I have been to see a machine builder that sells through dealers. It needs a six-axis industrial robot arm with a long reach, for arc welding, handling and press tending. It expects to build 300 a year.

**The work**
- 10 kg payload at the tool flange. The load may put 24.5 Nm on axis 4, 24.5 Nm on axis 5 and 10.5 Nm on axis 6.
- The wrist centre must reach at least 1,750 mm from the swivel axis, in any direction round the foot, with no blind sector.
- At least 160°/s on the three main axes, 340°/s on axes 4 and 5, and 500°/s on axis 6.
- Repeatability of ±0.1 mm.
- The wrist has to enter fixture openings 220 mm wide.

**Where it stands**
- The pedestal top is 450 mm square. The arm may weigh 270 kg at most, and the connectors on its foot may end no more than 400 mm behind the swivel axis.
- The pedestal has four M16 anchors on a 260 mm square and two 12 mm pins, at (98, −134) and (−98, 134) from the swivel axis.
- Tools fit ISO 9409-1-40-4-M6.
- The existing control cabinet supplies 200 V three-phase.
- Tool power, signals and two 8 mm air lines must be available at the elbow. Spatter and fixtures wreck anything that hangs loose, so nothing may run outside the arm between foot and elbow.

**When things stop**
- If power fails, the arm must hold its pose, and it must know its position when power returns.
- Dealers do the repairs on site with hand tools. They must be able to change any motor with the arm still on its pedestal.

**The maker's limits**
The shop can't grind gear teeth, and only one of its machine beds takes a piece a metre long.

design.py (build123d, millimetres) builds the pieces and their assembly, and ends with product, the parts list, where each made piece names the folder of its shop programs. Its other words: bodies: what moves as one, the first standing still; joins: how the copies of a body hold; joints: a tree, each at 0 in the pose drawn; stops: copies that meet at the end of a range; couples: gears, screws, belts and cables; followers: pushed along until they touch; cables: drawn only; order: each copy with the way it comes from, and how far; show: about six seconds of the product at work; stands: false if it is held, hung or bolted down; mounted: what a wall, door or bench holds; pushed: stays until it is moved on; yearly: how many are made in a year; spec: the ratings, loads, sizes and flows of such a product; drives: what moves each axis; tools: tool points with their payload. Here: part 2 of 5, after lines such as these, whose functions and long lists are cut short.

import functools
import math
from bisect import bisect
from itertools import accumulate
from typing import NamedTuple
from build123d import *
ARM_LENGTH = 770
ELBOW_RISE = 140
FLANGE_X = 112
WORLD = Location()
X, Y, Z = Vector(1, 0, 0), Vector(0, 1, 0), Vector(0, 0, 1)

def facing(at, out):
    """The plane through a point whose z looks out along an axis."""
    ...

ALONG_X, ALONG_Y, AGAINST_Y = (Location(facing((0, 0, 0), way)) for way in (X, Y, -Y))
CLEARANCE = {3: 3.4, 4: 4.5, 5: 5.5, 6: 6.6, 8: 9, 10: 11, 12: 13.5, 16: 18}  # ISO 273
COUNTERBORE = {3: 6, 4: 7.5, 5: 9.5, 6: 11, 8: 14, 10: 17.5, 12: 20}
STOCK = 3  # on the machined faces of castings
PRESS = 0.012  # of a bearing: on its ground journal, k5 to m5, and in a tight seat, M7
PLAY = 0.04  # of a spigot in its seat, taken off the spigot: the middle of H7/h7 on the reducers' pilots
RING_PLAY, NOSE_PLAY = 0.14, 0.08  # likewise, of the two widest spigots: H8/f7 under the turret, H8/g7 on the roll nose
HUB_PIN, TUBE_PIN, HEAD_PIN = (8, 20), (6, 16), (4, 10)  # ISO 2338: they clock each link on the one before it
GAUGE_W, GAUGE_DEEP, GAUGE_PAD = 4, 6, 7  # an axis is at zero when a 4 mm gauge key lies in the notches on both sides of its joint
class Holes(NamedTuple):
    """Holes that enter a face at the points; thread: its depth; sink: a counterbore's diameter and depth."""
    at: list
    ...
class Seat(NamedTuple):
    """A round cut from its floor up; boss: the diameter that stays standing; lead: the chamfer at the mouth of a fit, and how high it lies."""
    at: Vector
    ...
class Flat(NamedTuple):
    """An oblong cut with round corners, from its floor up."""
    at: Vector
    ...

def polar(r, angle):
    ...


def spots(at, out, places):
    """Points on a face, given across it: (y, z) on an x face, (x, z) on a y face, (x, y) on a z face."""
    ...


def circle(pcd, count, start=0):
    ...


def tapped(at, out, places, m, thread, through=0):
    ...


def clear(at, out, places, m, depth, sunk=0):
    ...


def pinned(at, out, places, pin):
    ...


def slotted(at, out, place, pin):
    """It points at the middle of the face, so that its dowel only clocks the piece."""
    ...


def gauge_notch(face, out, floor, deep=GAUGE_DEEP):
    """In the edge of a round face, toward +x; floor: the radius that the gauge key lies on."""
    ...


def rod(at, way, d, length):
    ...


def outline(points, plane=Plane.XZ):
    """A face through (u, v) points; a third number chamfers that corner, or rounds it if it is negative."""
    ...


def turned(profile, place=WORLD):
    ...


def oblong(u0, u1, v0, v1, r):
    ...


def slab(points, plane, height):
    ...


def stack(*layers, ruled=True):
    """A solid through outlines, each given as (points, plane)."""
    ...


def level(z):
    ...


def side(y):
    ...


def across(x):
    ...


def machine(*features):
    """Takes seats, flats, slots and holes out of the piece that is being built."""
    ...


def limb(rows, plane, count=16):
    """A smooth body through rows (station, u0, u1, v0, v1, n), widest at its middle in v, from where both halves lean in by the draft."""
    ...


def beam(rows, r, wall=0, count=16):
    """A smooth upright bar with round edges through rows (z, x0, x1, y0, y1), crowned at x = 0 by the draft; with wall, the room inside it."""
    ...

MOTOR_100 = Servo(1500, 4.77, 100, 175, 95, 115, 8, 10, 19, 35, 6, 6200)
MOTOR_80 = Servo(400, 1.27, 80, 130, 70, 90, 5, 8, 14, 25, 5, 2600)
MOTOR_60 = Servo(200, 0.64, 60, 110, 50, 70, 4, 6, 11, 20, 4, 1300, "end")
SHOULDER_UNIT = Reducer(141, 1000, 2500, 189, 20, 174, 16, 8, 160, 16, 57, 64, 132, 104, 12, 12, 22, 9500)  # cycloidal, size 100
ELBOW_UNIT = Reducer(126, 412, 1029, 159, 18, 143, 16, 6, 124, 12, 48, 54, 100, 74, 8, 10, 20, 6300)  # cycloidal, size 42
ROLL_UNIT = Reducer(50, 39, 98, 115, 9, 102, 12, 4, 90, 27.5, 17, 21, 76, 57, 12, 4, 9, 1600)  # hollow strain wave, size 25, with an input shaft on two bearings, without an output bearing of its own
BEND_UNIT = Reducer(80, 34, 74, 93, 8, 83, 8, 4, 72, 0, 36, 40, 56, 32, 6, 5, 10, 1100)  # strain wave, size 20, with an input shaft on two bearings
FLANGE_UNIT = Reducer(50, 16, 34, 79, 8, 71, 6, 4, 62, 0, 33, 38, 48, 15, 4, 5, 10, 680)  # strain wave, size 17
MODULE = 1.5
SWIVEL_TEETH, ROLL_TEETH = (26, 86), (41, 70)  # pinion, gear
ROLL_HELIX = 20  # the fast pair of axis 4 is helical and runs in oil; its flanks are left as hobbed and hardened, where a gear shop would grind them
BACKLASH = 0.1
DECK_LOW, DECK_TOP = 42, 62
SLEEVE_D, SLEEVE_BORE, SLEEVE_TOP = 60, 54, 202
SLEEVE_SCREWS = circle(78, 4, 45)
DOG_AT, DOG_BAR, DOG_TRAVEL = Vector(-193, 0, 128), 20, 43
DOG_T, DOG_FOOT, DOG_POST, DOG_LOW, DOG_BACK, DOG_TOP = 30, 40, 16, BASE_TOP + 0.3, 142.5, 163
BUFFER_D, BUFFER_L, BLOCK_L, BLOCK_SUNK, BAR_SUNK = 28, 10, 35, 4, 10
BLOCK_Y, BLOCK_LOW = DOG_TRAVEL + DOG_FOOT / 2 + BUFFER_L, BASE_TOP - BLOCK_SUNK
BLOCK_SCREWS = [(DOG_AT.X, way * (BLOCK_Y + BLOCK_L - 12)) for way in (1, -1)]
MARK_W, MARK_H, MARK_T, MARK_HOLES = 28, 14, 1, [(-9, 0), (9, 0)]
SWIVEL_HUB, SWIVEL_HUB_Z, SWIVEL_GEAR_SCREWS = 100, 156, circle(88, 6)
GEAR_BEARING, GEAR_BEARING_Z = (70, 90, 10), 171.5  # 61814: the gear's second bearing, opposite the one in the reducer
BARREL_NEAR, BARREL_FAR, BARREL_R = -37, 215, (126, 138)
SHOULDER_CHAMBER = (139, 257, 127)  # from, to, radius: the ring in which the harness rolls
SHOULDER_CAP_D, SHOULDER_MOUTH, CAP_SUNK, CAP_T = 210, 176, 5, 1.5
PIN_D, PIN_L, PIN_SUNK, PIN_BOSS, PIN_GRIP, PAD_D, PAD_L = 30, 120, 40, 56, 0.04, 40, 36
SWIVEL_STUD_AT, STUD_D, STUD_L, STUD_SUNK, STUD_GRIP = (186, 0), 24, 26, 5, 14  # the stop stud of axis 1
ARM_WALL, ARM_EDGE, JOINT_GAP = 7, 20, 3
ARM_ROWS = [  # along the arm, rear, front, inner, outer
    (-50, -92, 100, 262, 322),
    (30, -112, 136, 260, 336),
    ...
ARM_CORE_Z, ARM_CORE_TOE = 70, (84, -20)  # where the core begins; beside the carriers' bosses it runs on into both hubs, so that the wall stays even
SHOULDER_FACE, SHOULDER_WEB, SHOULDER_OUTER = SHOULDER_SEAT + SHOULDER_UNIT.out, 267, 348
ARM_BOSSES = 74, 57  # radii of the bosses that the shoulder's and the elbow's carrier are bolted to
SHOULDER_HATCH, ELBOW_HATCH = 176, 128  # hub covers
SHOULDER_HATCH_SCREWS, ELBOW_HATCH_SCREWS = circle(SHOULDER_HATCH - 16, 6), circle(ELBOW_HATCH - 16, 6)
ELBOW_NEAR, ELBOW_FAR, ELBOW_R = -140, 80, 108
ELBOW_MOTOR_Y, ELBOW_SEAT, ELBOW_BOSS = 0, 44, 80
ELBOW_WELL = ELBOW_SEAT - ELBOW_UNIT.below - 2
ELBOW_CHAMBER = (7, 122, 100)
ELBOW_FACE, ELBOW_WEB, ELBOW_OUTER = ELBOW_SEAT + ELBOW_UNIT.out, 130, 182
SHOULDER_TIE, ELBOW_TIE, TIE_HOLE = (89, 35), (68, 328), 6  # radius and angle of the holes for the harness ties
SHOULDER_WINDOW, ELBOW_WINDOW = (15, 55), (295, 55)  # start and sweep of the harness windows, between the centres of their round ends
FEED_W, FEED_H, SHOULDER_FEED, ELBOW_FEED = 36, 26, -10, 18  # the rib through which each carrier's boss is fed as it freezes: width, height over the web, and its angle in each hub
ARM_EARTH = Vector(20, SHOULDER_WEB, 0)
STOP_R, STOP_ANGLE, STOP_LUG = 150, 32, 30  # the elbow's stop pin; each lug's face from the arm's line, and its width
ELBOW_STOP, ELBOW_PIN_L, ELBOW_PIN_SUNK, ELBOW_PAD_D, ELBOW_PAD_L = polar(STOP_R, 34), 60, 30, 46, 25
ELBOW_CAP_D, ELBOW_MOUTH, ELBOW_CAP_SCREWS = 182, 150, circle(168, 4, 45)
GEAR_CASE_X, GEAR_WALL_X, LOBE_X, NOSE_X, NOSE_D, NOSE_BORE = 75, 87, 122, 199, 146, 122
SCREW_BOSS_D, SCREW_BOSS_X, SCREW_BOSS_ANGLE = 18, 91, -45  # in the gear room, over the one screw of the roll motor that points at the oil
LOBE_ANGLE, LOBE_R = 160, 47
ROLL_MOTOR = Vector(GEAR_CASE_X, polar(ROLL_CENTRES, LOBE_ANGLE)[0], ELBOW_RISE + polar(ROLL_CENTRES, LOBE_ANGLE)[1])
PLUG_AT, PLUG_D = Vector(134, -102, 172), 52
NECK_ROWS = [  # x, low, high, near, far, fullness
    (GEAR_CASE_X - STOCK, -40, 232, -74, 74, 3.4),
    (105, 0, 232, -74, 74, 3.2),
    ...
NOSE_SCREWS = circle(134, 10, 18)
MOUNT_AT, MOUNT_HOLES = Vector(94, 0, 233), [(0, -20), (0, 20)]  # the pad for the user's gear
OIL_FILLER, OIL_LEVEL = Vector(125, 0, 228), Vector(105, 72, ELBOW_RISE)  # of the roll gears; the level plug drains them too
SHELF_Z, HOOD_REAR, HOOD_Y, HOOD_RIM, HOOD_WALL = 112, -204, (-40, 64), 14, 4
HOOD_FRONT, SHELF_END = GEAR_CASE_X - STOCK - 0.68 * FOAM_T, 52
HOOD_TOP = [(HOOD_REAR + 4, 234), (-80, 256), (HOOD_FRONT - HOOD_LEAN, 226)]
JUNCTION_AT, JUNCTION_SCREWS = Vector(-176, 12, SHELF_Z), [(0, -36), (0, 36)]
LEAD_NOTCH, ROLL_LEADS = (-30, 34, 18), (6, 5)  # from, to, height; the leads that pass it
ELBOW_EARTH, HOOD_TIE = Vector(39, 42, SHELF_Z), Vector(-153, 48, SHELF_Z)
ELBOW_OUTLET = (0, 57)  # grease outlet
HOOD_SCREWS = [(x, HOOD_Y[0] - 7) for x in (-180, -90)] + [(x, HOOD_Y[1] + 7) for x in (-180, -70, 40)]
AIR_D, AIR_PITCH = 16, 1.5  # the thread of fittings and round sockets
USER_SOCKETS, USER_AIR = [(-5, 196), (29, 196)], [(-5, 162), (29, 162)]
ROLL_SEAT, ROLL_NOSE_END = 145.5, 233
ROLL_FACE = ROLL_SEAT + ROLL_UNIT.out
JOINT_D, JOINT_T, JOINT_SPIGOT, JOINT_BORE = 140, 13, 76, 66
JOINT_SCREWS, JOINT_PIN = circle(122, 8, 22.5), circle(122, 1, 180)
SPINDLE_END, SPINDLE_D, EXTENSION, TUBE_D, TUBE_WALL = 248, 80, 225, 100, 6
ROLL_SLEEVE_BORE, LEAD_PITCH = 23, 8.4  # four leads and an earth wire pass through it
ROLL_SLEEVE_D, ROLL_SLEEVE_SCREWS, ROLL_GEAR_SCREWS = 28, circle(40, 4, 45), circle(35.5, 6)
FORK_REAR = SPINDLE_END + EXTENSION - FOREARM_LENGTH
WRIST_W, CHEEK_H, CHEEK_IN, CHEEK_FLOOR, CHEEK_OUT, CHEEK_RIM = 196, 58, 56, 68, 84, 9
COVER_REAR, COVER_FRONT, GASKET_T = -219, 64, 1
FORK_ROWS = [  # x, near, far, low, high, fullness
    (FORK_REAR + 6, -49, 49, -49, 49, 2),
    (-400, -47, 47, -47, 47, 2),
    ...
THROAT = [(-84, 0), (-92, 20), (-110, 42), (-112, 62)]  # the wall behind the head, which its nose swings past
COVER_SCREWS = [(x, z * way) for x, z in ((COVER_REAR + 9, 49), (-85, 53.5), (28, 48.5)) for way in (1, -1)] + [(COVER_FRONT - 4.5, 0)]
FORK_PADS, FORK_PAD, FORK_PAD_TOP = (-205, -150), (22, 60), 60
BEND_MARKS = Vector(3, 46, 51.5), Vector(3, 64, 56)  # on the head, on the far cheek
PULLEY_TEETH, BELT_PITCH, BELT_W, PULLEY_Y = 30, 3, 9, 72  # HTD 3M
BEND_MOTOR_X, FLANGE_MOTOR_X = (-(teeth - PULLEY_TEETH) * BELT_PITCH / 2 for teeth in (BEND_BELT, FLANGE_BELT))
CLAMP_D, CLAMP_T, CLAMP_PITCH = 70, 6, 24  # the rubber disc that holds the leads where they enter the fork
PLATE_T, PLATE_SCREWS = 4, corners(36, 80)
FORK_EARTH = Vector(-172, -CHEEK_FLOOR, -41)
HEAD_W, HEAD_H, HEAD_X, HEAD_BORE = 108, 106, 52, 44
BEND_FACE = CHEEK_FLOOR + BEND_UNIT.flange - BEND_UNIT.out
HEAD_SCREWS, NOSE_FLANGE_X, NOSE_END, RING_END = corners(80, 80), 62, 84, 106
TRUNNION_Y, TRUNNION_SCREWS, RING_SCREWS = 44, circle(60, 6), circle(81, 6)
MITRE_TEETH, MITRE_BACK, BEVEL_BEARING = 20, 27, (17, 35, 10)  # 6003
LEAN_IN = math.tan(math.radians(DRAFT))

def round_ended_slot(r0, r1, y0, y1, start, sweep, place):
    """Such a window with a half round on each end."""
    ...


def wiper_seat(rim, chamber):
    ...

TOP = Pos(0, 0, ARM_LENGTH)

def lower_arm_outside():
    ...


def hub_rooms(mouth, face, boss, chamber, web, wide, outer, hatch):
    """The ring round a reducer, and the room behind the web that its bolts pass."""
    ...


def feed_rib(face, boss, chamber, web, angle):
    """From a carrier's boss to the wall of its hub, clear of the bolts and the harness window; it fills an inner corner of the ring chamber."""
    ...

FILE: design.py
@functools.cache
def lower_arm_room():
    shoulder = hub_rooms(BARREL_FAR + JOINT_GAP, SHOULDER_FACE, ARM_BOSSES[0], SHOULDER_CHAMBER, SHOULDER_WEB, 110, SHOULDER_OUTER, SHOULDER_HATCH)
    elbow = hub_rooms(ELBOW_FAR + JOINT_GAP, ELBOW_FACE, ARM_BOSSES[1], ELBOW_CHAMBER, ELBOW_WEB, 78, ELBOW_OUTER, ELBOW_HATCH)
    x, toe = ARM_CORE_TOE
    with BuildPart() as room:
        add(beam(ARM_ROWS, ARM_EDGE, ARM_WALL) & slab([(-200, ARM_CORE_Z), (x, ARM_CORE_Z), (x, toe), (200, toe), (200, ARM_LENGTH), (-200, ARM_LENGTH)], side(400), 400))
        add(turned([(0, 200), (135, 200), (135, SHOULDER_WEB), (0, SHOULDER_WEB)], ALONG_Y), mode=Mode.SUBTRACT)
        add(turned([(0, 70), (105.5, 70), (105.5, ELBOW_WEB), (0, ELBOW_WEB)], TOP * ALONG_Y), mode=Mode.SUBTRACT)
        add(rod(Vector(0, ELBOW_OUTER - ARM_WALL - 1, ARM_LENGTH), Y, ELBOW_HATCH + 8 + 2 * ARM_WALL, 40), mode=Mode.SUBTRACT)  # the wall goes on under the face of the elbow's cover
        add(rod(Z * ARM_LENGTH, Y, ELBOW_HATCH + 8, ELBOW_OUTER), mode=Mode.SUBTRACT)  # it leaves the boss and the cover's rim whole
        add([turned(p, ALONG_Y) for p in shoulder] + [turned(p, TOP * ALONG_Y) for p in elbow])
        add([feed_rib(SHOULDER_FACE, ARM_BOSSES[0], SHOULDER_CHAMBER, SHOULDER_WEB, SHOULDER_FEED), TOP * feed_rib(ELBOW_FACE, ARM_BOSSES[1], ELBOW_CHAMBER, ELBOW_WEB, ELBOW_FEED)], mode=Mode.SUBTRACT)
        add(round_ended_slot(98, 124, SHOULDER_CHAMBER[1] - 6, SHOULDER_WEB + 8, *SHOULDER_WINDOW, WORLD))  # the harness leaves each ring through a window
        add(round_ended_slot(76, 100.8, ELBOW_CHAMBER[1] - 7, ELBOW_WEB + 12, *ELBOW_WINDOW, TOP))
    return room.part


def hub_cuts(at, mouth, r, face, unit, web, outer, hatch, screws):
    inner = [Seat(at + Y * mouth, -Y, 2 * (r + GAUGE_PAD + 2), STOCK + 1), Seat(at + Y * (face - STOCK), -Y, unit.out_d + 24, STOCK + 1), Seat(at + Y * face, -Y, unit.out_d, STOCK, lead=(0.8, STOCK)),
             gauge_notch(at + Y * mouth, -Y, r + 2), slotted(at + Y * face, -Y, *unit.pin_at(), HUB_PIN)]
    outside = [Seat(at + Y * outer, Y, hatch + 8, 24), Seat(at + Y * web, Y, unit.out_pcd + 22, STOCK + 1), tapped(at + Y * outer, Y, screws, 5, 9), tapped(at + Y * web, Y, [(0, 0)], 8, web - face + 1, through=web - face + 1), clear(at + Y * web, Y, unit.out_bolts(), unit.out_screw, web - face + 2 * STOCK)]
    return inner, outside


ARM_LOW_INNER, ARM_LOW_OUTER = hub_cuts(Z * 0, BARREL_FAR + JOINT_GAP, BARREL_R[1], SHOULDER_FACE, SHOULDER_UNIT, SHOULDER_WEB, SHOULDER_OUTER, SHOULDER_HATCH, SHOULDER_HATCH_SCREWS)
ARM_TOP_INNER, ARM_TOP_OUTER = hub_cuts(Z * ARM_LENGTH, ELBOW_FAR + JOINT_GAP, ELBOW_R - 1, ELBOW_FACE, ELBOW_UNIT, ELBOW_WEB, ELBOW_OUTER, ELBOW_HATCH, ELBOW_HATCH_SCREWS)
ARM_STUD = tapped(ARM_EARTH, Y, [(0, 0)], 6, 13)
ARM_TIE_HOLES = [Holes(spots(Vector(0, wall, z), -Y, [polar(*tie)]), -Y, TIE_HOLE, 10) for z, (_, wall, _), tie in ((0, SHOULDER_CHAMBER, SHOULDER_TIE), (ARM_LENGTH, ELBOW_CHAMBER, ELBOW_TIE))]


def make_lower_arm():
    with BuildPart() as arm:
        add(lower_arm_outside())
        add(lower_arm_room(), mode=Mode.SUBTRACT)
        machine(*ARM_LOW_INNER, *ARM_TOP_INNER, *ARM_LOW_OUTER, *ARM_TOP_OUTER, ARM_STUD, *ARM_TIE_HOLES)
    return arm.part


def upright(x):
    return Plane((x, 0, 0), x_dir=Z, z_dir=-X)


@functools.cache
def elbow_housing_outside():
    rear, top, y, z = GEAR_CASE_X - STOCK, SHELF_Z + STOCK, ROLL_MOTOR.Y, ROLL_MOTOR.Z
    near, far = HOOD_Y[0] - HOOD_RIM, HOOD_Y[1] + HOOD_RIM

    def shelf(inset):
        return [(-78 + inset, -60), (rear + 10, -60), (rear + 10, SHELF_Z - 0.5 - inset), (SHELF_END - inset, SHELF_Z - 0.5 - inset), (SHELF_END - 4 - inset, top + 1.5 - inset), (HOOD_REAR - 2 + inset, top + 1.5 - inset), (HOOD_REAR - 2 + inset, SHELF_Z - 14 + inset), (-150 + inset, SHELF_Z - 14 + inset, -12)]

    with BuildPart() as housing:
        add(turned([(0, ELBOW_NEAR), (ELBOW_R - 4, ELBOW_NEAR, -8), (ELBOW_R + 1, 0), (ELBOW_R - 1, ELBOW_FAR + STOCK), (0, ELBOW_FAR + STOCK)], ALONG_Y))
        add(limb(NECK_ROWS, upright, 10))
        lobe = slab([(-1, 96), (y - LOBE_R, z - LOBE_R + 1, -26), (y - LOBE_R, z + LOBE_R - 2, -20), (-1, z + LOBE_R + 1)], across(rear - 0.5), LOBE_X + 4 - rear)
        add(lobe & stack((oblong(rear - 0.5, LOBE_X + 3.5, 60, 240, 0), side(0)), (oblong(rear + 2, LOBE_X, 60, 240, 0), side(y - LOBE_R - 1))))
        r = PLUG_D / 2 + 6
        boss = slab([(-40, PLUG_AT.Z - r - 2), (PLUG_AT.Y - r, PLUG_AT.Z - r, 1 - r), (PLUG_AT.Y - r, PLUG_AT.Z + r, 1 - r), (-40, PLUG_AT.Z + r + 2)], across(LOBE_X - 12), PLUG_AT.X + 18 - LOBE_X)
        add(boss & stack((oblong(LOBE_X - 8, PLUG_AT.X + 4, 60, 240, 0), side(-39)), (oblong(LOBE_X - 6, PLUG_AT.X + 1.5, 60, 240, 0), side(PLUG_AT.Y - r - 1))))
        add(stack((shelf(1.5), side(near)), (shelf(0), side(0)), (shelf(2), side(far))))
        add(Solid.make_cone(PIN_BOSS / 2 + 0.5, PIN_BOSS / 2 - 1, ELBOW_FAR + STOCK - 30, facing(spots(Y * 30, Y, [ELBOW_STOP])[0], Y)))  # boss of the stop pin
        add(stack(*[(oblong(ELBOW_R - 8, ELBOW_R + GAUGE_PAD + 1 - inset, inset - 12, 12 - inset, 2), side(y)) for y, inset in ((0, 0), (ELBOW_FAR + STOCK, 2))]))  # rib of the gauge notch
        add(stack(*[(oblong(MOUNT_AT.X - 13 + inset, MOUNT_AT.X + 13 - inset, MOUNT_AT.Z - 14, MOUNT_AT.Z + STOCK - inset, 2), side(y)) for y, inset in ((-32, 1), (0, 0), (32, 1))]))
    return housing.part


@functools.cache
def elbow_housing_room():
    floor, _, ring = ELBOW_CHAMBER
    boss, seat, pilot = ELBOW_BOSS, ELBOW_WELL, MOTOR_100.pilot / 2 - STOCK
    with BuildPart() as room:
        add(slab([(-146, SHELF_Z + 5), (-93, -20), (-84, -20), (-79, 54), (30, 92, -25), (30, SHELF_Z + 5)], side(HOOD_Y[1] - 6), HOOD_Y[1] - HOOD_Y[0] - 12))
        add(slab([(88, 8), (134, 52, -6), (140, 73, -6), (56, 73)], side(42), 88) - rod(Y * (floor - 12), Y, 2 * ring + 14, 60))  # the chin under the gear case is hollow too
        add(turned([(0, ELBOW_MOTOR_Y - STOCK), (boss + 0.5, ELBOW_MOTOR_Y - STOCK), (boss + 0.5, ELBOW_FAR), (0, ELBOW_FAR)], ALONG_Y), mode=Mode.SUBTRACT)
        add(turned([(0, ELBOW_NEAR), (ELBOW_MOUTH / 2, ELBOW_NEAR), (ELBOW_MOUTH / 2, ELBOW_NEAR + 20), (ring - 4, ELBOW_NEAR + 20, -6), (ring + 1, ELBOW_MOTOR_Y - STOCK - 1, -6), (pilot, ELBOW_MOTOR_Y - STOCK - 1), (pilot, seat + STOCK),
                    (ELBOW_UNIT.body / 2 - STOCK, seat + STOCK), (ELBOW_UNIT.body / 2 - STOCK, ELBOW_SEAT + STOCK), (boss, ELBOW_SEAT + STOCK), (boss, floor, -4), (ring, floor, -4), (ring, ELBOW_FAR + STOCK), (0, ELBOW_FAR + STOCK)], ALONG_Y))
    return room.part


@functools.cache
def gear_room():
    r = NOSE_BORE / 2 - STOCK
    gears = turned([(0, GEAR_WALL_X), (r, GEAR_WALL_X, -3), (r, NOSE_X + STOCK), (0, NOSE_X + STOCK)], Pos(0, 0, ELBOW_RISE) * ALONG_X)
    boss = rod(*spots(ROLL_MOTOR, X, [polar(MOTOR_80.pcd / 2, SCREW_BOSS_ANGLE)]), X, SCREW_BOSS_D, SCREW_BOSS_X - GEAR_CASE_X)
    return gears - boss + rod(ROLL_MOTOR - X * 6, X, MOTOR_80.pilot - 2 * STOCK, 43)


def on_roll(x):
    return Vector(x, 0, ELBOW_RISE)


ELBOW_FAR_CUTS = [
    Seat(Y * ELBOW_FAR, Y, 2 * STOP_R + PIN_BOSS + 8, STOCK + 1),
    Seat(Y * ELBOW_SEAT, Y, 2 * ELBOW_BOSS + 4, STOCK + 1),
    Seat(Y * ELBOW_WELL, Y, ELBOW_UNIT.body, ELBOW_SEAT - ELBOW_WELL, lead=(1, ELBOW_SEAT - ELBOW_WELL)),
    wiper_seat(Y * ELBOW_FAR, ELBOW_CHAMBER),
    gauge_notch(Y * ELBOW_FAR, Y, ELBOW_R + 1),
    tapped(Y * ELBOW_SEAT, Y, ELBOW_UNIT.bolts(), 6, 14),
    Seat(OIL_LEVEL, Y, 16, 3),
    tapped(OIL_LEVEL, Y, [(0, 0)], 8, 15, through=15),
]
ELBOW_PILOT = Seat(Y * (ELBOW_MOTOR_Y - 1), Y, MOTOR_100.pilot, ELBOW_WELL - ELBOW_MOTOR_Y + 1)  # bored in line with the reducer's seat
ELBOW_PIN_SEAT = Seat(*spots(Y * (ELBOW_FAR - ELBOW_PIN_SUNK), Y, [ELBOW_STOP]), Y, PIN_D - PIN_GRIP, ELBOW_PIN_SUNK, lead=(1, ELBOW_PIN_SUNK))
ELBOW_NEAR_CUTS = [
    Seat(Y * (ELBOW_NEAR + CAP_SUNK), -Y, ELBOW_CAP_D + 1, CAP_SUNK + 1),
    Seat(Y * ELBOW_MOTOR_Y, -Y, 140, STOCK + 2),
    Seat(Y * (ELBOW_MOTOR_Y + 5), -Y, MOTOR_100.pilot, 5, lead=(0.8, 5)),
    tapped(Y * ELBOW_MOTOR_Y, -Y, circle(MOTOR_100.pcd, 4, 45), 8, 17),
    tapped(Y * (ELBOW_NEAR + CAP_SUNK), -Y, ELBOW_CAP_SCREWS, 4, 8),
    tapped(Y * ELBOW_MOTOR_Y, -Y, [ELBOW_OUTLET], 8, 11, through=ELBOW_WELL + 1 - ELBOW_MOTOR_Y),
]
ELBOW_FRONT_CUTS = [
    Seat(on_roll(NOSE_X), X, NOSE_D + 14, STOCK + 1),
    Seat(on_roll(ROLL_SEAT), X, NOSE_BORE, NOSE_X - ROLL_SEAT, lead=(1, NOSE_X - ROLL_SEAT)),
    Seat(on_roll(SCREW_BOSS_X + 1), X, NOSE_BORE - 1, ROLL_SEAT - SCREW_BOSS_X),
    Seat(on_roll(GEAR_WALL_X - 7), X, 40, 7, lead=(0.6, 7)),
    Seat(on_roll(GEAR_CASE_X - 5), X, ROLL_SLEEVE_D + 2, 11),
    Seat(PLUG_AT, X, PLUG_D + 4, 5),
    Seat(PLUG_AT - X * 8, X, PLUG_D, 8, lead=(0.6, 8)),
    Seat(PLUG_AT - X * 22, X, PLUG_D - 14, 15),
    tapped(on_roll(NOSE_X), X, NOSE_SCREWS, 5, 13),
]
ELBOW_REAR_CUTS = [
    Flat(ROLL_MOTOR, -X, (MOTOR_80.frame + 6, MOTOR_80.frame + 6), 6, STOCK + 1),
    Seat(ROLL_MOTOR + X * 40, -X, MOTOR_80.pilot, 40, lead=(0.6, 40)),
    tapped(ROLL_MOTOR, -X, circle(MOTOR_80.pcd, 4, 45), 5, 9.5),
]
ELBOW_TOP_CUTS = [Flat(Vector((HOOD_REAR - 20 + SHELF_END + 2) / 2, 15, SHELF_Z), Z, (SHELF_END + 2 - HOOD_REAR + 20, 170), 11, STOCK + 2), tapped(Z * SHELF_Z, Z, HOOD_SCREWS, 5, 8.5), tapped(JUNCTION_AT, Z, JUNCTION_SCREWS, 4, 7.5), tapped(ELBOW_EARTH, Z, [(0, 0)], 6, 11), tapped(HOOD_TIE, Z, [(0, 0)], 5, 8.5),
                  Flat(MOUNT_AT, Z, (40, 80), 8, STOCK), tapped(MOUNT_AT, Z, MOUNT_HOLES, 8, 14), Seat(OIL_FILLER, Z, 16, 4), tapped(OIL_FILLER, Z, [(0, 0)], 8, 11, through=32)]


def make_elbow_housing():
    with BuildPart() as housing:
        add(elbow_housing_outside())
        add([elbow_housing_room(), gear_room()], mode=Mode.SUBTRACT)
        machine(*ELBOW_FAR_CUTS, ELBOW_PILOT, ELBOW_PIN_SEAT, *ELBOW_NEAR_CUTS, *ELBOW_FRONT_CUTS, *ELBOW_REAR_CUTS, *ELBOW_TOP_CUTS)
    return housing.part


def hood_form(inset):
    (rear, shoulder), (crown, top), (front, brow) = HOOD_TOP
    low, (near, far) = SHELF_Z - STOCK, HOOD_Y
    profile = [(HOOD_REAR + inset, low), (HOOD_FRONT - inset, low), (front - inset, brow - inset), (crown, top - inset, -200), (rear + inset, shoulder - inset, inset - 26)]
    with BuildPart() as form:
        add(slab(profile, side(far + 5), far - near + 10))
        add(slab([(near + inset, low), (far - inset, low), (far - inset - 4, top + 5), (near + inset + 4, top + 5)], across(HOOD_REAR - 5), 300), mode=Mode.INTERSECT)
        flanks = [f for f in form.faces() if abs(f.normal_at().Y) > 0.9]
        fillet([e for f in flanks for e in f.edges() if e.center().Z > low + 1 and e.center().X < front - 10], 14 - inset)
    return form.part


def lead_notch(low):
    """The way for the roll motor's leads."""
    start, end, high = LEAD_NOTCH
    lean = (SHELF_Z + high - low) / 10
    return [(start + 2 - lean, low), (end - 2 + lean, low), (end - 2, SHELF_Z + high, -5), (start + 2, SHELF_Z + high, -5)]


SLEEVE_WAY = [(-22, SHELF_Z - STOCK), (-19, ELBOW_RISE + 19, -18), (19, ELBOW_RISE + 19, -18), (22, SHELF_Z - STOCK)]  # to the roll sleeve


@functools.cache
def hood_casting():
    low, (near, far) = SHELF_Z - STOCK, HOOD_Y
    with BuildPart() as hood:
        add(hood_form(0))
        with BuildSketch(level(low)):
            with Locations(((HOOD_REAR + GEAR_CASE_X) / 2 + 3, (near + far) / 2)):
                RectangleRounded(GEAR_CASE_X - HOOD_REAR - 26, far - near + 2 * HOOD_RIM - 1, 10)
        extrude(amount=STOCK + 7, taper=3)
        add(hood_form(HOOD_WALL) - slab([(HOOD_REAR, low), (HOOD_REAR + 10, low), (HOOD_REAR + 15, HOOD_TOP[1][1]), (HOOD_REAR, HOOD_TOP[1][1])], side(far), far - near), mode=Mode.SUBTRACT)  # the rear wall is thicker, for threads
        add(slab(SLEEVE_WAY, across(HOOD_FRONT - 10), 14), mode=Mode.SUBTRACT)
        add(slab(lead_notch(low), side(near + 8), 26), mode=Mode.SUBTRACT)
    return hood.part


HOOD_UNDER = [Flat(Vector((HOOD_REAR + GEAR_CASE_X) / 2, 15, SHELF_Z), -Z, (GEAR_CASE_X - HOOD_REAR + 40, 180), 26, STOCK + 1), clear(Z * SHELF_Z, -Z, HOOD_SCREWS, 5, 7)]
USER_FACE = HOOD_REAR + 5
HOOD_BACK = [*[Seat(p, -X, 26, 5) for p in spots(X * USER_FACE, -X, USER_SOCKETS + USER_AIR)], tapped(X * USER_FACE, -X, USER_SOCKETS + USER_AIR, AIR_D, 10, through=10)._replace(pitch=AIR_PITCH)]


def make_hood():
    with BuildPart() as hood:
        add(hood_casting())
        machine(*HOOD_UNDER, *HOOD_BACK)
    return hood.part


def cheek(inset, rear=0):
    """The outline of a wrist cheek and its cover, seen from the side."""
    h, x = CHEEK_H - inset, COVER_REAR + (rear or inset)
    return [(x, -h, -10), (COVER_FRONT - inset, -h, -h), (COVER_FRONT - inset, h, -h), (x, h, -10)]


def throat(y):
    """The gap that the head swings in, drafted from the middle plane."""
    line = [(x, -z) for x, z in THROAT[:0:-1]] + THROAT
    return stack(*[(oblong(x, 120, -y - LEAN_IN * abs(z), y + LEAN_IN * abs(z), 6), level(z)) for x, z in line])


@functools.cache
def wrist_fork_outside():
    r = JOINT_D / 2
    with BuildPart() as fork:
        add(limb(FORK_ROWS, across, 24))
        for y in (CHEEK_OUT + STOCK, 4 - CHEEK_IN):
            add(slab(cheek(0), side(y), CHEEK_OUT + STOCK + 4 - CHEEK_IN))
        add(throat(CHEEK_IN), mode=Mode.SUBTRACT)
        with BuildSketch(level(FORK_PAD_TOP - 8)):
            with Locations(*[(x, 0) for x in FORK_PADS]):
                SlotOverall(*FORK_PAD[::-1], rotation=90)
        extrude(amount=8, taper=5)
        add(turned([(0, FORK_REAR - 4 - STOCK), (r - 2, FORK_REAR - 4 - STOCK), (r, FORK_REAR - 1), (r, FORK_REAR + JOINT_T + 1), (52, FORK_REAR + JOINT_T + 2), (48, FORK_REAR + JOINT_T + 7), (0, FORK_REAR + JOINT_T + 7)], ALONG_X))
    return fork.part


@functools.cache
def wrist_fork_room():
    rows = [(x, a + TUBE_WALL, b - TUBE_WALL, c + TUBE_WALL, d - TUBE_WALL, n) for x, a, b, c, d, n in FORK_ROWS[:6]]
    rows[0] = (FORK_REAR + 24, *rows[0][1:])
    front = [(x - 5, z) for x, z in THROAT[:2]] + [(THROAT[2][0] - 6, THROAT[2][1] - 2), (THROAT[2][0] - 7, CHEEK_H - 8)]
    rear, end = COVER_REAR + CHEEK_RIM + 0.5, FLANGE_MOTOR_X + 22
    with BuildPart() as room:
        add(limb(rows, across, 16))
        add(turned([(0, FORK_REAR - 4 - STOCK), (JOINT_BORE / 2, FORK_REAR - 4 - STOCK), (JOINT_BORE / 2, FORK_REAR + 14), (41, FORK_REAR + 25), (0, FORK_REAR + 25)], ALONG_X))
        add(slab([(COVER_REAR - 3, 48), (COVER_REAR - 3, -48), *[(x, -z) for x, z in front[:0:-1]], *front], side(CHEEK_IN), 2 * CHEEK_IN))
        add(slab([(rear, -33, -4), (end, -33, 10), (end, 33, 10), (rear, 33, -4)], side(CHEEK_OUT), 2 * CHEEK_OUT))  # window of the motors
        for y in (CHEEK_OUT + STOCK, -CHEEK_FLOOR - STOCK):
            add(slab(cheek(CHEEK_RIM + 1.5, CHEEK_RIM + 2), side(y), CHEEK_OUT - CHEEK_FLOOR))
    return room.part


def fork_side(way):
    floor, plate = way * CHEEK_FLOOR, BEND_MOTOR_X if way.Y > 0 else FLANGE_MOTOR_X
    length, middle = COVER_FRONT - COVER_REAR, (COVER_FRONT + COVER_REAR) / 2
    return [
        Flat(way * CHEEK_OUT + X * middle, way, (length + 6, 2 * CHEEK_H + 6), 12, STOCK + 1),
        Flat(floor + X * (COVER_REAR + CHEEK_RIM) / 2, way, (-COVER_REAR - CHEEK_RIM, 2 * (CHEEK_H - CHEEK_RIM)), 14, CHEEK_OUT - CHEEK_FLOOR),
        Seat(floor + X * (COVER_FRONT - CHEEK_H) / 2, way, 2 * (CHEEK_H - CHEEK_RIM) + 0.5, CHEEK_OUT - CHEEK_FLOOR),
        Seat(way * (CHEEK_IN - 1), way, BEND_UNIT.body, CHEEK_FLOOR - CHEEK_IN + 1, lead=(0.8, CHEEK_FLOOR - CHEEK_IN + 1)),
        tapped(way * CHEEK_OUT, way, COVER_SCREWS, 4, 9),
        tapped(floor, way, BEND_UNIT.bolts(), 4, 13, through=13),
        tapped(floor + X * plate, way, PLATE_SCREWS, 4, 7.5),
    ]


FORK_SIDES, FORK_STUD = [fork_side(Y), fork_side(-Y)], tapped(FORK_EARTH, -Y, [(0, 0)], 6, 13, through=13)
FORK_END = [
    Seat(X * (FORK_REAR - 4), -X, JOINT_D + 10, STOCK + 1),
    Seat(X * FORK_REAR, -X, JOINT_D + 10, 5, boss=JOINT_SPIGOT - PLAY, lead=(0.8, 4)),
    Seat(X * (FORK_REAR - 4 + CLAMP_T), -X, CLAMP_D, CLAMP_T),
    clear(X * FORK_REAR, -X, JOINT_SCREWS, 8, JOINT_T + 3),
    slotted(X * FORK_REAR, -X, *JOINT_PIN, TUBE_PIN),
]
FORK_BACK_FACE = Seat(X * (FORK_REAR + JOINT_T), X, JOINT_D + 10, 4, boss=106)
HEAD_MARK, FORK_MARK = ([Flat(at + Y * shift, Z, (MARK_W + 8, MARK_H + 8), 4, 2.5), tapped(at, Z, MARK_HOLES, 3, 6)] for at, shift in zip(BEND_MARKS, (3, -3)))


def make_wrist_fork():
    with BuildPart() as fork:
        add(wrist_fork_outside())
        add(wrist_fork_room(), mode=Mode.SUBTRACT)
        machine(*sum(FORK_SIDES, []), FORK_STUD, *FORK_END, FORK_BACK_FACE, *FORK_MARK)
    return fork.part


COVER_SEAT, COVER_RIM, COVER_WALL = CHEEK_OUT + GASKET_T, 5, 3.5


@functools.cache
def wrist_cover_casting():
    crown, rim = WRIST_W / 2, COVER_SEAT + COVER_RIM
    with BuildPart() as cover:
        add(stack((cheek(0), level(COVER_SEAT - 2)), (cheek(0.4), level(rim))))
        add(stack((cheek(9.5, 14), level(rim - 1)), (cheek(15, 15.5), level(rim + 3.2)), (cheek(23, 18), level(crown - 1.6)), (cheek(34, 22), level(crown)), ruled=False))
        add(stack((cheek(14, 17), level(COVER_SEAT - 2)), (cheek(17, 19), level(rim - 0.5)), (cheek(35, 24), level(crown - COVER_WALL))), mode=Mode.SUBTRACT)
    return cover.part


COVER_CUTS = [Flat(Vector((COVER_FRONT + COVER_REAR) / 2, 0, COVER_SEAT), -Z, (COVER_FRONT - COVER_REAR + 30, 2 * CHEEK_H + 30), 26, 3), clear(Z * COVER_SEAT, -Z, COVER_SCREWS, 4, COVER_RIM + 1)]


def make_wrist_cover():
    with BuildPart() as cover:
        add(wrist_cover_casting())
        machine(*COVER_CUTS)
    return cover.part

# ================================================================ turned pieces: a profile of (radius, z, chamfer), then holes
def round_piece(profile, *features):
    with BuildPart() as piece:
        revolve(outline(profile), Axis.Z)
        if features:
            machine(*features)
    return piece.part


def fit(d):
    """The radius of a spigot or journal that slides into a seat of this size."""
    return (d - PLAY) / 2


def journal(d):
    return (d + PRESS) / 2


def tight_seat(d):
    return (d - PRESS) / 2


def lip_lead(r, end, way, size):
    """The cone of 20 degrees that opens a seal's lip, at the end of a track that runs along way."""
    return [(r - size, end), (r, end + way * 2.75 * size)]


def groove(r, z, width, depth):
    return turned(oblong(r - depth, r + 1, z, z + width, 0))


RING_GROOVE = (2.7, 1.55)  # width and depth, for an O-ring of 2 mm cord
SLEEVE_GROOVE = (DECK_LOW + 8, *RING_GROOVE)
SWIVEL_SLEEVE = [(SLEEVE_BORE / 2, DECK_LOW - 5, 2), (45, DECK_LOW - 5, 0.5), (45, DECK_LOW, 0.5), (fit(SLEEVE_D), DECK_LOW), *lip_lead(fit(SLEEVE_D), SLEEVE_TOP, -1, 1.6)[::-1], (SLEEVE_BORE / 2, SLEEVE_TOP, 0.8)]
SWIVEL_SLEEVE_HOLES = [clear(Z * (DECK_LOW - 5), -Z, SLEEVE_SCREWS, 5, 5)]


def make_swivel_sleeve():
    with BuildPart() as sleeve:
        revolve(outline(SWIVEL_SLEEVE), Axis.Z)
        add(groove(fit(SLEEVE_D), *SLEEVE_GROOVE), mode=Mode.SUBTRACT)
        machine(*SWIVEL_SLEEVE_HOLES)
    return sleeve.part


ROLL_SLEEVE_Z = ROLL_FACE + 12
ROLL_SLEEVE = [(ROLL_SLEEVE_BORE / 2, GEAR_CASE_X - 5, 0.6), *lip_lead(fit(ROLL_SLEEVE_D), GEAR_CASE_X - 5, 1, 1.2), (fit(ROLL_SLEEVE_D), ROLL_SLEEVE_Z), (24, ROLL_SLEEVE_Z, 0.3), (24, ROLL_SLEEVE_Z + 4, 0.3), (ROLL_SLEEVE_BORE / 2, ROLL_SLEEVE_Z + 4, 1.5)]
ROLL_SLEEVE_HOLES = [clear(Z * (ROLL_SLEEVE_Z + 4), Z, ROLL_SLEEVE_SCREWS, 3, 4)]
ROLL_SLEEVE_GROOVE = (ROLL_SLEEVE_Z - 4.5, 2, 1.15)  # for an O-ring of 1.5 mm cord


def make_roll_sleeve():
    with BuildPart() as sleeve:
        revolve(outline(ROLL_SLEEVE), Axis.Z)
        add(groove(fit(ROLL_SLEEVE_D), *ROLL_SLEEVE_GROOVE), mode=Mode.SUBTRACT)
        machine(*ROLL_SLEEVE_HOLES)
    return sleeve.part


# One crossed roller bearing carries the forearm: 2080 Nm static, against 210 Nm of weight and payload. The retainer clamps its outer ring,
# and the spindle's screws clamp its inner ring against the hub; both are fitted to pinch by 0.05
ROLL_BEARING, ROLL_SEAL = (SPINDLE_D, 120, 16), (90, 110, 8)
ROLL_NOSE_REAR, ROLL_BEARING_END = ROLL_SEAT + ROLL_UNIT.flange, ROLL_NOSE_END - ROLL_SEAL[2] - 2
ROLL_BEARING_Z, COLLAR_END, HUB_FLOOR = ROLL_BEARING_END - ROLL_BEARING[2], ROLL_BEARING_END + 1.5, ROLL_FACE + 5
NOSE_SPIGOT_R, NOSE_GROOVE, ROLL_GAUGE_R, RETAINER_SUNK = (NOSE_BORE - NOSE_PLAY) / 2, (NOSE_X - 12, *RING_GROOVE), 67, 5
ROLL_NOSE = [(ROLL_UNIT.body / 2, ROLL_NOSE_REAR, 0.5), (NOSE_SPIGOT_R, ROLL_NOSE_REAR, 1), (NOSE_SPIGOT_R, NOSE_X), (NOSE_D / 2, NOSE_X, 0.5), (NOSE_D / 2, COLLAR_END, 0.5), (ROLL_BEARING[1] / 2, COLLAR_END, 0.8), (ROLL_BEARING[1] / 2, ROLL_BEARING_Z),
             (55.5, ROLL_BEARING_Z), (55.5, ROLL_BEARING_Z - 2), (47, ROLL_BEARING_Z - 10.5), (47, ROLL_FACE - 3.5), (ROLL_UNIT.body / 2, ROLL_FACE - 4.5)]
ROLL_NOSE_HOLES = [clear(Z * COLLAR_END, Z, NOSE_SCREWS, 5, COLLAR_END - NOSE_X), tapped(Z * ROLL_NOSE_REAR, -Z, ROLL_UNIT.bolts(), 4, 9)]
ROLL_RETAINER = [(52, ROLL_BEARING_END, 0.3), (fit(ROLL_BEARING[1]), ROLL_BEARING_END, 0.3), (fit(ROLL_BEARING[1]), COLLAR_END), (NOSE_D / 2, COLLAR_END, 0.5), (NOSE_D / 2, ROLL_NOSE_END, 1.5),
                 (ROLL_SEAL[1] / 2, ROLL_NOSE_END, 0.8), (ROLL_SEAL[1] / 2, ROLL_NOSE_END - ROLL_SEAL[2]), (52, ROLL_NOSE_END - ROLL_SEAL[2])]
ROLL_RETAINER_CUTS = [clear(Z * ROLL_NOSE_END, Z, NOSE_SCREWS, 5, ROLL_NOSE_END - COLLAR_END, sunk=RETAINER_SUNK), gauge_notch(Z * ROLL_NOSE_END, Z, ROLL_GAUGE_R)]
ROLL_HUB_PROFILE = [(15, ROLL_FACE, 0.5), (ROLL_UNIT.out_d / 2, ROLL_FACE), (ROLL_UNIT.out_d / 2, ROLL_FACE - 3, 0.5), (45, ROLL_FACE - 3, 0.5), (45, ROLL_BEARING_Z, 0.3), (SPINDLE_D / 2, ROLL_BEARING_Z, 0.8), (SPINDLE_D / 2, HUB_FLOOR), (15, HUB_FLOOR, 0.5)]
ROLL_HUB_HOLES = [clear(Z * ROLL_FACE, -Z, ROLL_UNIT.out_bolts(), 4, HUB_FLOOR - ROLL_FACE)]


def make_roll_retainer():
    return round_piece(ROLL_RETAINER, *ROLL_RETAINER_CUTS)


def make_roll_hub():
    return round_piece(ROLL_HUB_PROFILE, *ROLL_HUB_HOLES)


def make_roll_nose():
    with BuildPart() as nose:
        revolve(outline(ROLL_NOSE), Axis.Z)
        add(groove(NOSE_SPIGOT_R, *NOSE_GROOVE), mode=Mode.SUBTRACT)
        machine(*ROLL_NOSE_HOLES)
    return nose.part


SPINDLE_R, SPINDLE_TRACK = SPINDLE_D / 2 - 0.01, fit(ROLL_SEAL[0])  # g6 in the bearing
ROLL_SPINDLE = [(ROLL_SLEEVE_D / 2, HUB_FLOOR, 0.5), (SPINDLE_R, HUB_FLOOR, 1), (SPINDLE_R, ROLL_BEARING_END), *lip_lead(SPINDLE_TRACK, ROLL_BEARING_END, 1, 1.4), (SPINDLE_TRACK, SPINDLE_END - JOINT_T), (JOINT_D / 2, SPINDLE_END - JOINT_T, 1), (JOINT_D / 2, SPINDLE_END, 0.5),
                (JOINT_SPIGOT / 2, SPINDLE_END, 0.8), (JOINT_SPIGOT / 2, SPINDLE_END - 5), (34, SPINDLE_END - 5), (34, ROLL_SLEEVE_Z), (ROLL_SLEEVE_D / 2, ROLL_SLEEVE_Z, 1)]
ROLL_SPINDLE_HOLES = [tapped(Z * SPINDLE_END, Z, JOINT_SCREWS, 8, JOINT_T, through=JOINT_T), pinned(Z * SPINDLE_END, Z, JOINT_PIN, TUBE_PIN), gauge_notch(Z * SPINDLE_END, Z, ROLL_GAUGE_R, JOINT_T + 0.5),
                      clear(Z * HUB_FLOOR, -Z, ROLL_UNIT.out_bolts(), 4, ROLL_SLEEVE_Z - HUB_FLOOR), tapped(Z * HUB_FLOOR, -Z, ROLL_SLEEVE_SCREWS, 3, ROLL_SLEEVE_Z - HUB_FLOOR, through=ROLL_SLEEVE_Z - HUB_FLOOR)]


def make_roll_spindle():
    return round_piece(ROLL_SPINDLE, *ROLL_SPINDLE_HOLES)


TUBE_R, FLANGE_ROOT, FLANGE_BACK = TUBE_D / 2, 53, 4
EXTENSION_OUTSIDE = [(0, -4 - STOCK), (JOINT_SPIGOT / 2 + 2, -4 - STOCK), (JOINT_SPIGOT / 2 + 3, -STOCK), (JOINT_D / 2 + 2, -2), (JOINT_D / 2 + 2, JOINT_T + 1.5), (FLANGE_ROOT, JOINT_T + FLANGE_BACK), (TUBE_R, JOINT_T + 8),
                     (TUBE_R, EXTENSION - JOINT_T - 8), (FLANGE_ROOT, EXTENSION - JOINT_T - FLANGE_BACK), (JOINT_D / 2 + 2, EXTENSION - JOINT_T - 1.5), (JOINT_D / 2 + 2, EXTENSION + 2), (0, EXTENSION + STOCK)]
EXTENSION_CORE = [(0, -4 - STOCK), (JOINT_BORE / 2, -4 - STOCK), (JOINT_BORE / 2, JOINT_T, -5), (TUBE_R - TUBE_WALL, JOINT_T + 14, -8), (TUBE_R - TUBE_WALL, EXTENSION - JOINT_T - 14, -8), (JOINT_BORE / 2, EXTENSION - JOINT_T, -5), (JOINT_BORE / 2, EXTENSION + STOCK), (0, EXTENSION + STOCK)]
EXTENSION_PROFILE = [(JOINT_BORE / 2, -4), (fit(JOINT_SPIGOT), -4, 0.8), (fit(JOINT_SPIGOT), 0), (JOINT_D / 2, 0, 0.5), (JOINT_D / 2, JOINT_T), (FLANGE_ROOT, JOINT_T), *EXTENSION_OUTSIDE[5:9], (FLANGE_ROOT, EXTENSION - JOINT_T),
                     (JOINT_D / 2, EXTENSION - JOINT_T), (JOINT_D / 2, EXTENSION, 0.5), (JOINT_SPIGOT / 2, EXTENSION, 0.8), (JOINT_SPIGOT / 2, EXTENSION - 5), (JOINT_BORE / 2, EXTENSION - 5), *EXTENSION_CORE[5:1:-1]]
EXTENSION_HOLES = [clear(Z * 0, -Z, JOINT_SCREWS, 8, JOINT_T), tapped(Z * EXTENSION, Z, JOINT_SCREWS, 8, JOINT_T, through=JOINT_T), pinned(Z * 0, -Z, JOINT_PIN, TUBE_PIN), pinned(Z * EXTENSION, Z, JOINT_PIN, TUBE_PIN)]


def make_extension():
    return round_piece(EXTENSION_PROFILE, *EXTENSION_HOLES)


CHEEK_BEARING, CHEEK_BEARING_Y = (50, 65, 7), 57
BEARING_BORE, BEARING_OD, BEARING_W = BEVEL_BEARING
INNER_BEARING, OUTER_BEARING = MITRE_BACK + 2, 56
TRUNNION_END = OUTER_BEARING + BEARING_W
TRUNNION_SEAT = BEARING_OD / 2  # H7: the inner rings turn and are pressed on, so the outer rings slide in
CROSS_SEAL, CROSS_SEAL_Y = (BEARING_BORE, 30, 7), 47  # it keeps the mitre gears' grease from the belt
SEAL_TRACK = (CROSS_SEAL_Y - 4, CROSS_SEAL_Y + CROSS_SEAL[2] + 4)  # from, to: the cross shaft is induction hardened under the seal's lip
TRUNNION = [(TRUNNION_SEAT, INNER_BEARING, 0.5), (fit(HEAD_BORE), INNER_BEARING, 0.8), (fit(HEAD_BORE), TRUNNION_Y), (35.5, TRUNNION_Y, 0.5), (35.5, HEAD_W / 2, 0.5), (26, HEAD_W / 2), (26, CHEEK_BEARING_Y), (journal(CHEEK_BEARING[0]), CHEEK_BEARING_Y), (journal(CHEEK_BEARING[0]), TRUNNION_END, 0.8),
            (TRUNNION_SEAT, TRUNNION_END, 0.5), (TRUNNION_SEAT, OUTER_BEARING), (CROSS_SEAL[1] / 2, OUTER_BEARING, 0.5), (CROSS_SEAL[1] / 2, CROSS_SEAL_Y), (13.5, CROSS_SEAL_Y), (13.5, INNER_BEARING + BEARING_W), (TRUNNION_SEAT, INNER_BEARING + BEARING_W)]
TRUNNION_HOLES = [clear(Z * HEAD_W / 2, Z, TRUNNION_SCREWS, 4, HEAD_W / 2 - TRUNNION_Y, sunk=4.5)]


def make_trunnion():
    return round_piece(TRUNNION, *TRUNNION_HOLES)


CHEEK_TOP = CHEEK_FLOOR + BEND_UNIT.flange
WAVE_H, WAVE_T, WAVES = 2, 0.6, 4  # the bend reducer alone sets the head along its axis: the cheek's outer ring floats on a wave washer
CHEEK_SEAT, CHEEK_SHOULDER = CHEEK_BEARING[1] / 2, CHEEK_BEARING_Y + CHEEK_BEARING[2] + WAVE_H
BEARING_CHEEK = [(CHEEK_SEAT, CHEEK_IN + 0.5, 0.5), (fit(BEND_UNIT.body), CHEEK_IN + 0.5, 0.8), (fit(BEND_UNIT.body), CHEEK_FLOOR), (BEND_UNIT.od / 2, CHEEK_FLOOR, 0.5), (BEND_UNIT.od / 2, CHEEK_TOP, 0.5), (30.5, CHEEK_TOP, 0.5), (30.5, CHEEK_SHOULDER), (CHEEK_SEAT, CHEEK_SHOULDER)]
BEARING_CHEEK_HOLES = [clear(Z * CHEEK_TOP, Z, BEND_UNIT.bolts(), 4, BEND_UNIT.flange)]


def make_bearing_cheek():
    return round_piece(BEARING_CHEEK, *BEARING_CHEEK_HOLES)


MITRE_BORE, MITRE_FRONT, MITRE_SCREW = 10, 11, 23
MITRE_SHIM = (MITRE_BORE, 16, 0.5)  # DIN 988, behind each mitre gear: its thickness is chosen at assembly to set the backlash
MITRE_COLLAR = MITRE_BACK + MITRE_SHIM[2]
PULLEY_BORE, PULLEY_L, PULLEY_HUB, END_WASHER, END_GAP = 10, 20.8, 8.4, (3.2, 14, 1.5), 0.3  # each pulley is keyed, and drawn against a shoulder by an end screw
SHAFT_END, BELT_Y = CHEEK_FLOOR + MOTOR_60.reach, PULLEY_Y + (PULLEY_HUB + PULLEY_L) / 2
WAVE_FLOOR, WAVE_TOP = 13.5, 15.5  # the end wall of axis 6's wave generator, from the shaft's shoulder
CLIP_GROOVE = (1.1, 0.4)  # DIN 471, 17: width, depth


def bevel_shaft_profile(journal_end, *tail):
    return [(0, MITRE_FRONT), (fit(MITRE_BORE), MITRE_FRONT, 0.5), (fit(MITRE_BORE), MITRE_COLLAR), (10.5, MITRE_COLLAR, 0.3), (10.5, INNER_BEARING, 0.3), (journal(BEARING_BORE), INNER_BEARING), (journal(BEARING_BORE), journal_end + 3, 0.8), (tail[0][0], journal_end + 3), *tail, (0, tail[-1][1])]


def keyseat(z, length):
    """For a key DIN 6885 A 3 x 3 in a 10 mm shaft."""
    return Flat(Vector(3.2, 0, z), X, (3, length), 1.5, 3)


BEVEL_END, BEVEL_TIP = INNER_BEARING + 2 * BEARING_W, HEAD_X + WAVE_FLOOR - END_GAP
CROSS_SHAFT = bevel_shaft_profile(TRUNNION_END, (6.5, PULLEY_Y + PULLEY_HUB, 0.3), (fit(PULLEY_BORE), PULLEY_Y + PULLEY_HUB), (fit(PULLEY_BORE), SHAFT_END, 0.5))
BEVEL_SHAFT = bevel_shaft_profile(BEVEL_END, (fit(10), BEVEL_TIP, 0.5))
MITRE_KEY, PULLEY_KEY, WAVE_KEY = keyseat(21, 10), keyseat((PULLEY_Y + PULLEY_HUB + SHAFT_END) / 2, 6), keyseat(HEAD_X + 7, 10)
CROSS_THREAD, BEVEL_THREAD = (tapped(Z * end, Z, [(0, 0)], 3, 9) for end in (SHAFT_END, BEVEL_TIP))


def bevel_shaft(profile, clip, *cuts):
    with BuildPart() as shaft:
        revolve(outline(profile), Axis.Z)
        add(groove(BEARING_BORE / 2, clip, *CLIP_GROOVE), mode=Mode.SUBTRACT)
        machine(*cuts)
    return shaft.part


def make_cross_shaft():
    return bevel_shaft(CROSS_SHAFT, TRUNNION_END, MITRE_KEY, PULLEY_KEY, CROSS_THREAD)


def make_bevel_shaft():
    return bevel_shaft(BEVEL_SHAFT, BEVEL_END, MITRE_KEY, WAVE_KEY, BEVEL_THREAD)


SWIVEL_STUD = [(CLEARANCE[10] / 2, 0, 0.5), (fit(STUD_D), 0, 0.5), (fit(STUD_D), STUD_L, 1), (COUNTERBORE[10] / 2, STUD_L, 0.5), (COUNTERBORE[10] / 2, STUD_GRIP), (CLEARANCE[10] / 2, STUD_GRIP)]


def make_swivel_stop():
    return round_piece(SWIVEL_STUD)


def zero_tick(r, length):
    """On the top of the nose, where ring and flange lie flush."""
    return Flat(Vector(0, r, RING_END - 0.3), Z, (1.2, length), 0.5, 0.5)


RING_D, RING_START, FLANGE_SEAL = 90, NOSE_END - 2, (58, 72, 8)
NOSE_RING = [(32, RING_START, 0.5), (fit(RING_D), RING_START, 0.5), (fit(RING_D), RING_END, 1), (FLANGE_SEAL[1] / 2, RING_END, 0.5), (FLANGE_SEAL[1] / 2, RING_END - FLANGE_SEAL[2]), (32, RING_END - FLANGE_SEAL[2])]
NOSE_RING_HOLES = [clear(Z * RING_END, Z, RING_SCREWS, 3, RING_END - RING_START, sunk=3.4), zero_tick(40, 6)]


def make_nose_ring():
    return round_piece(NOSE_RING, *NOSE_RING_HOLES)


FLANGE_FACE, FLANGE_STEP = HEAD_X + FLANGE_UNIT.out, FLANGE_X - 6
SPIGOT_R = 24.99  # the middle of 50 h8
DRIVE_PIN, DRIVE_PIN_AT = (4, 10), (0, 18)  # it clocks the flange and carries the peak torque
TOOL_FLANGE = [(0, FLANGE_FACE), (FLANGE_UNIT.out_d / 2, FLANGE_FACE), (FLANGE_UNIT.out_d / 2, FLANGE_FACE - 3, 0.5), *lip_lead(fit(FLANGE_SEAL[0]), FLANGE_FACE - 3, 1, 2), (fit(FLANGE_SEAL[0]), FLANGE_STEP, 0.5), (SPIGOT_R, FLANGE_STEP), (SPIGOT_R, FLANGE_X, 0.5), (12.5, FLANGE_X, 1), (12.5, FLANGE_STEP), (0, FLANGE_STEP)]  # ISO 9409-1-40-4-M6
TOOL_FLANGE_HOLES = [tapped(Z * FLANGE_X, Z, circle(40, 4, 45), 6, 13), Holes(spots(Z * FLANGE_X, Z, circle(40, 2)), Z, 6, 10, reamed=True), clear(Z * FLANGE_STEP, Z, FLANGE_UNIT.out_bolts(), 5, FLANGE_STEP - FLANGE_FACE, sunk=5.5),
                     pinned(Z * FLANGE_FACE, -Z, [DRIVE_PIN_AT], DRIVE_PIN), zero_tick(28.3, 3)]


def make_tool_flange():
    return round_piece(TOOL_FLANGE, *TOOL_FLANGE_HOLES)


# ================================================================ gears; helix: degrees, right-handed if positive
def pitch_r(teeth, helix=0):
    return MODULE * teeth / 2 / math.cos(math.radians(helix))


def tip_r(teeth, helix=0):
    return pitch_r(teeth, helix) + MODULE


def helix_lead(teeth, helix):
    return 2 * math.pi * pitch_r(teeth, helix) / math.tan(math.radians(helix))


def tooth_flank(teeth, radii, helix=0):
    """Half the angle of an involute tooth at each radius."""
    pitch = pitch_r(teeth, helix)
    base = pitch * math.cos(math.atan(math.tan(math.radians(20)) / math.cos(math.radians(helix))))
    involute = lambda r: math.tan(a := math.acos(min(base / r, 1))) - a
    return [math.degrees(math.pi / (2 * teeth) - BACKLASH / (2 * pitch) + involute(pitch) - involute(r)) for r in radii]


def toothed(teeth, z, helix):
    root = pitch_r(teeth, helix) - 1.25 * MODULE
    radii = [root + 2.25 * MODULE * k / 4 for k in range(5)]
    flank, edges = list(zip(radii, tooth_flank(teeth, radii, helix))), []
    for k in range(teeth):
        up, down = ([Vector(*polar(r, 360 * k / teeth + way * half), z) for r, half in flank][::-way] for way in (-1, 1))
        edges += [Edge.make_spline(up), Edge.make_line(up[-1], down[0]), Edge.make_spline(down), Edge.make_line(down[-1], Vector(*polar(root, 360 * (k + 1) / teeth - flank[0][1]), z))]
    return Face(Wire(edges))


def gear_wheel(teeth, profile, *features, helix=0, keyway=None):
    """A tooth points along +x at the middle of the face."""
    tip = tip_r(teeth, helix)
    low, high = sorted(z for r, z, *_ in profile if r == tip)
    with BuildPart() as gear:
        if helix:
            twist = 360 * (high - low) / helix_lead(teeth, helix)
            add(Solid.extrude_linear_with_rotation(toothed(teeth, low, helix).rotate(Axis.Z, -twist / 2), Z * low, Z * (high - low), twist))
        else:
            extrude(toothed(teeth, low, helix), high - low, dir=Z)
        add(rod(Z * low, Z, 2 * tip - 4.8 * MODULE, high - low), mode=Mode.SUBTRACT)
        revolve(outline([(r - 2.3 * MODULE * (r == tip), *rest) for r, *rest in profile]), Axis.Z)
        if features:
            machine(*features)
        if keyway:
            add(keyway_cut(*keyway, high), mode=Mode.SUBTRACT)
    return gear.part


def pinion_profile(tip, motor, start, end):
    """Along the motor's shaft from its face: a hub against the shaft's shoulder, teeth, and a recess for the end washer."""
    bore, hub = motor.shaft / 2, motor.shaft / 2 + 6.5
    return [(bore, 4, 0.5), (hub, 4, 0.5), (hub, start), (tip, start), (tip, end), (bore + 2.5, end, 0.3), (bore + 2.5, motor.reach + 0.5), (bore, motor.reach + 0.5)]


SMALL_KEYWAY = (3, 6.4)  # in a 10 mm bore


def keyway_cut(width, reach, length):
    return slab(oblong(0, reach, -width / 2, width / 2, 0), Plane.XY, length)


def keyway_of(motor):
    return motor.key, motor.shaft / 2 + {3: 1.4, 4: 1.8, 5: 2.3, 6: 2.8, 8: 3.3}[motor.key]  # DIN 6885


SWIVEL_PINION, ROLL_PINION = pinion_profile(tip_r(SWIVEL_TEETH[0]), MOTOR_100, 28, 46), pinion_profile(tip_r(ROLL_TEETH[0], ROLL_HELIX), MOTOR_80, 17, 35)
SWIVEL_GEAR = [(31.5, SWIVEL_HUB_Z), (SWIVEL_HUB / 2, SWIVEL_HUB_Z), (SWIVEL_HUB / 2, SWIVEL_HUB_Z - 3, 0.5), (tip_r(SWIVEL_TEETH[1]), SWIVEL_HUB_Z - 3), (tip_r(SWIVEL_TEETH[1]), SWIVEL_HUB_Z + 13),
               (37, SWIVEL_HUB_Z + 13), (37, GEAR_BEARING_Z), (journal(GEAR_BEARING[0]), GEAR_BEARING_Z), (journal(GEAR_BEARING[0]), GEAR_BEARING_Z + GEAR_BEARING[2], 0.8), (31.5, GEAR_BEARING_Z + GEAR_BEARING[2], 0.5)]
SWIVEL_GEAR_HOLES = [clear(Z * (SWIVEL_HUB_Z + 13), Z, SWIVEL_GEAR_SCREWS, 6, 13, sunk=6.5)]
ROLL_INPUT, ROLL_HUB = ROLL_SEAT - ROLL_UNIT.below - 6, 42
ROLL_GEAR = [(14.75, 94), (tip_r(ROLL_TEETH[1], ROLL_HELIX), 94), (tip_r(ROLL_TEETH[1], ROLL_HELIX), 108), (27, 108), (27, ROLL_INPUT + 4, 0.5), (ROLL_HUB / 2, ROLL_INPUT + 4, 0.5), (ROLL_HUB / 2, ROLL_INPUT), (14.75, ROLL_INPUT)]
ROLL_GEAR_HOLES = [clear(Z * 94, -Z, ROLL_GEAR_SCREWS, 3, ROLL_INPUT - 94)]


def make_swivel_pinion():
    return gear_wheel(SWIVEL_TEETH[0], SWIVEL_PINION, keyway=keyway_of(MOTOR_100))


def make_roll_pinion():
    return gear_wheel(ROLL_TEETH[0], ROLL_PINION, helix=ROLL_HELIX, keyway=keyway_of(MOTOR_80))


def make_swivel_gear():
    return gear_wheel(SWIVEL_TEETH[1], SWIVEL_GEAR, *SWIVEL_GEAR_HOLES)


def make_roll_gear():
    return gear_wheel(ROLL_TEETH[1], ROLL_GEAR, *ROLL_GEAR_HOLES, helix=-ROLL_HELIX)


# ================================================================ milled pieces: the stop of axis 1, from bright bar, about the axis of its slide
DOG_STEPS = [Flat(Vector(0, way * (DOG_POST / 2 + 12), DOG_BACK - DOG_AT.Z), Z, (DOG_T + 20, 24), 8, DOG_TOP - DOG_BACK) for way in (1, -1)]
DOG_BORE = Holes([Y * DOG_FOOT / 2], Y, DOG_BAR, DOG_FOOT + 1, reamed=True)
BLOCK_BORE = Holes([Y * BLOCK_Y], -Y, DOG_BAR, BAR_SUNK, reamed=True)
BLOCK_HOLE = clear(Z * (DOG_BACK - DOG_AT.Z), Z, [(0, BLOCK_SCREWS[0][1])], 10, DOG_BACK - BLOCK_LOW, sunk=11)


def bar_end(y0, y1, low, top):
    return slab(oblong(-DOG_T / 2, DOG_T / 2, y0, y1, 0), level(low - DOG_AT.Z), top - low)


def make_stop_dog():
    with BuildPart() as dog:
        add(bar_end(-DOG_FOOT / 2, DOG_FOOT / 2, DOG_LOW, DOG_TOP))
        machine(*DOG_STEPS, DOG_BORE)
    return dog.part


def make_stop_block():
    with BuildPart() as block:
        add(bar_end(BLOCK_Y, BLOCK_Y + BLOCK_L, BLOCK_LOW, DOG_BACK))
        machine(BLOCK_BORE, BLOCK_HOLE)
    return block.part


# ================================================================ milled pieces of the head
HEAD_OUTLINE = [(-HEAD_H / 2, -HEAD_H / 2, -HEAD_H / 2), (HEAD_X, -HEAD_H / 2), (HEAD_X, HEAD_H / 2), (-HEAD_H / 2, HEAD_H / 2, -HEAD_H / 2)]
HEAD_WALL = BEND_FACE - 10
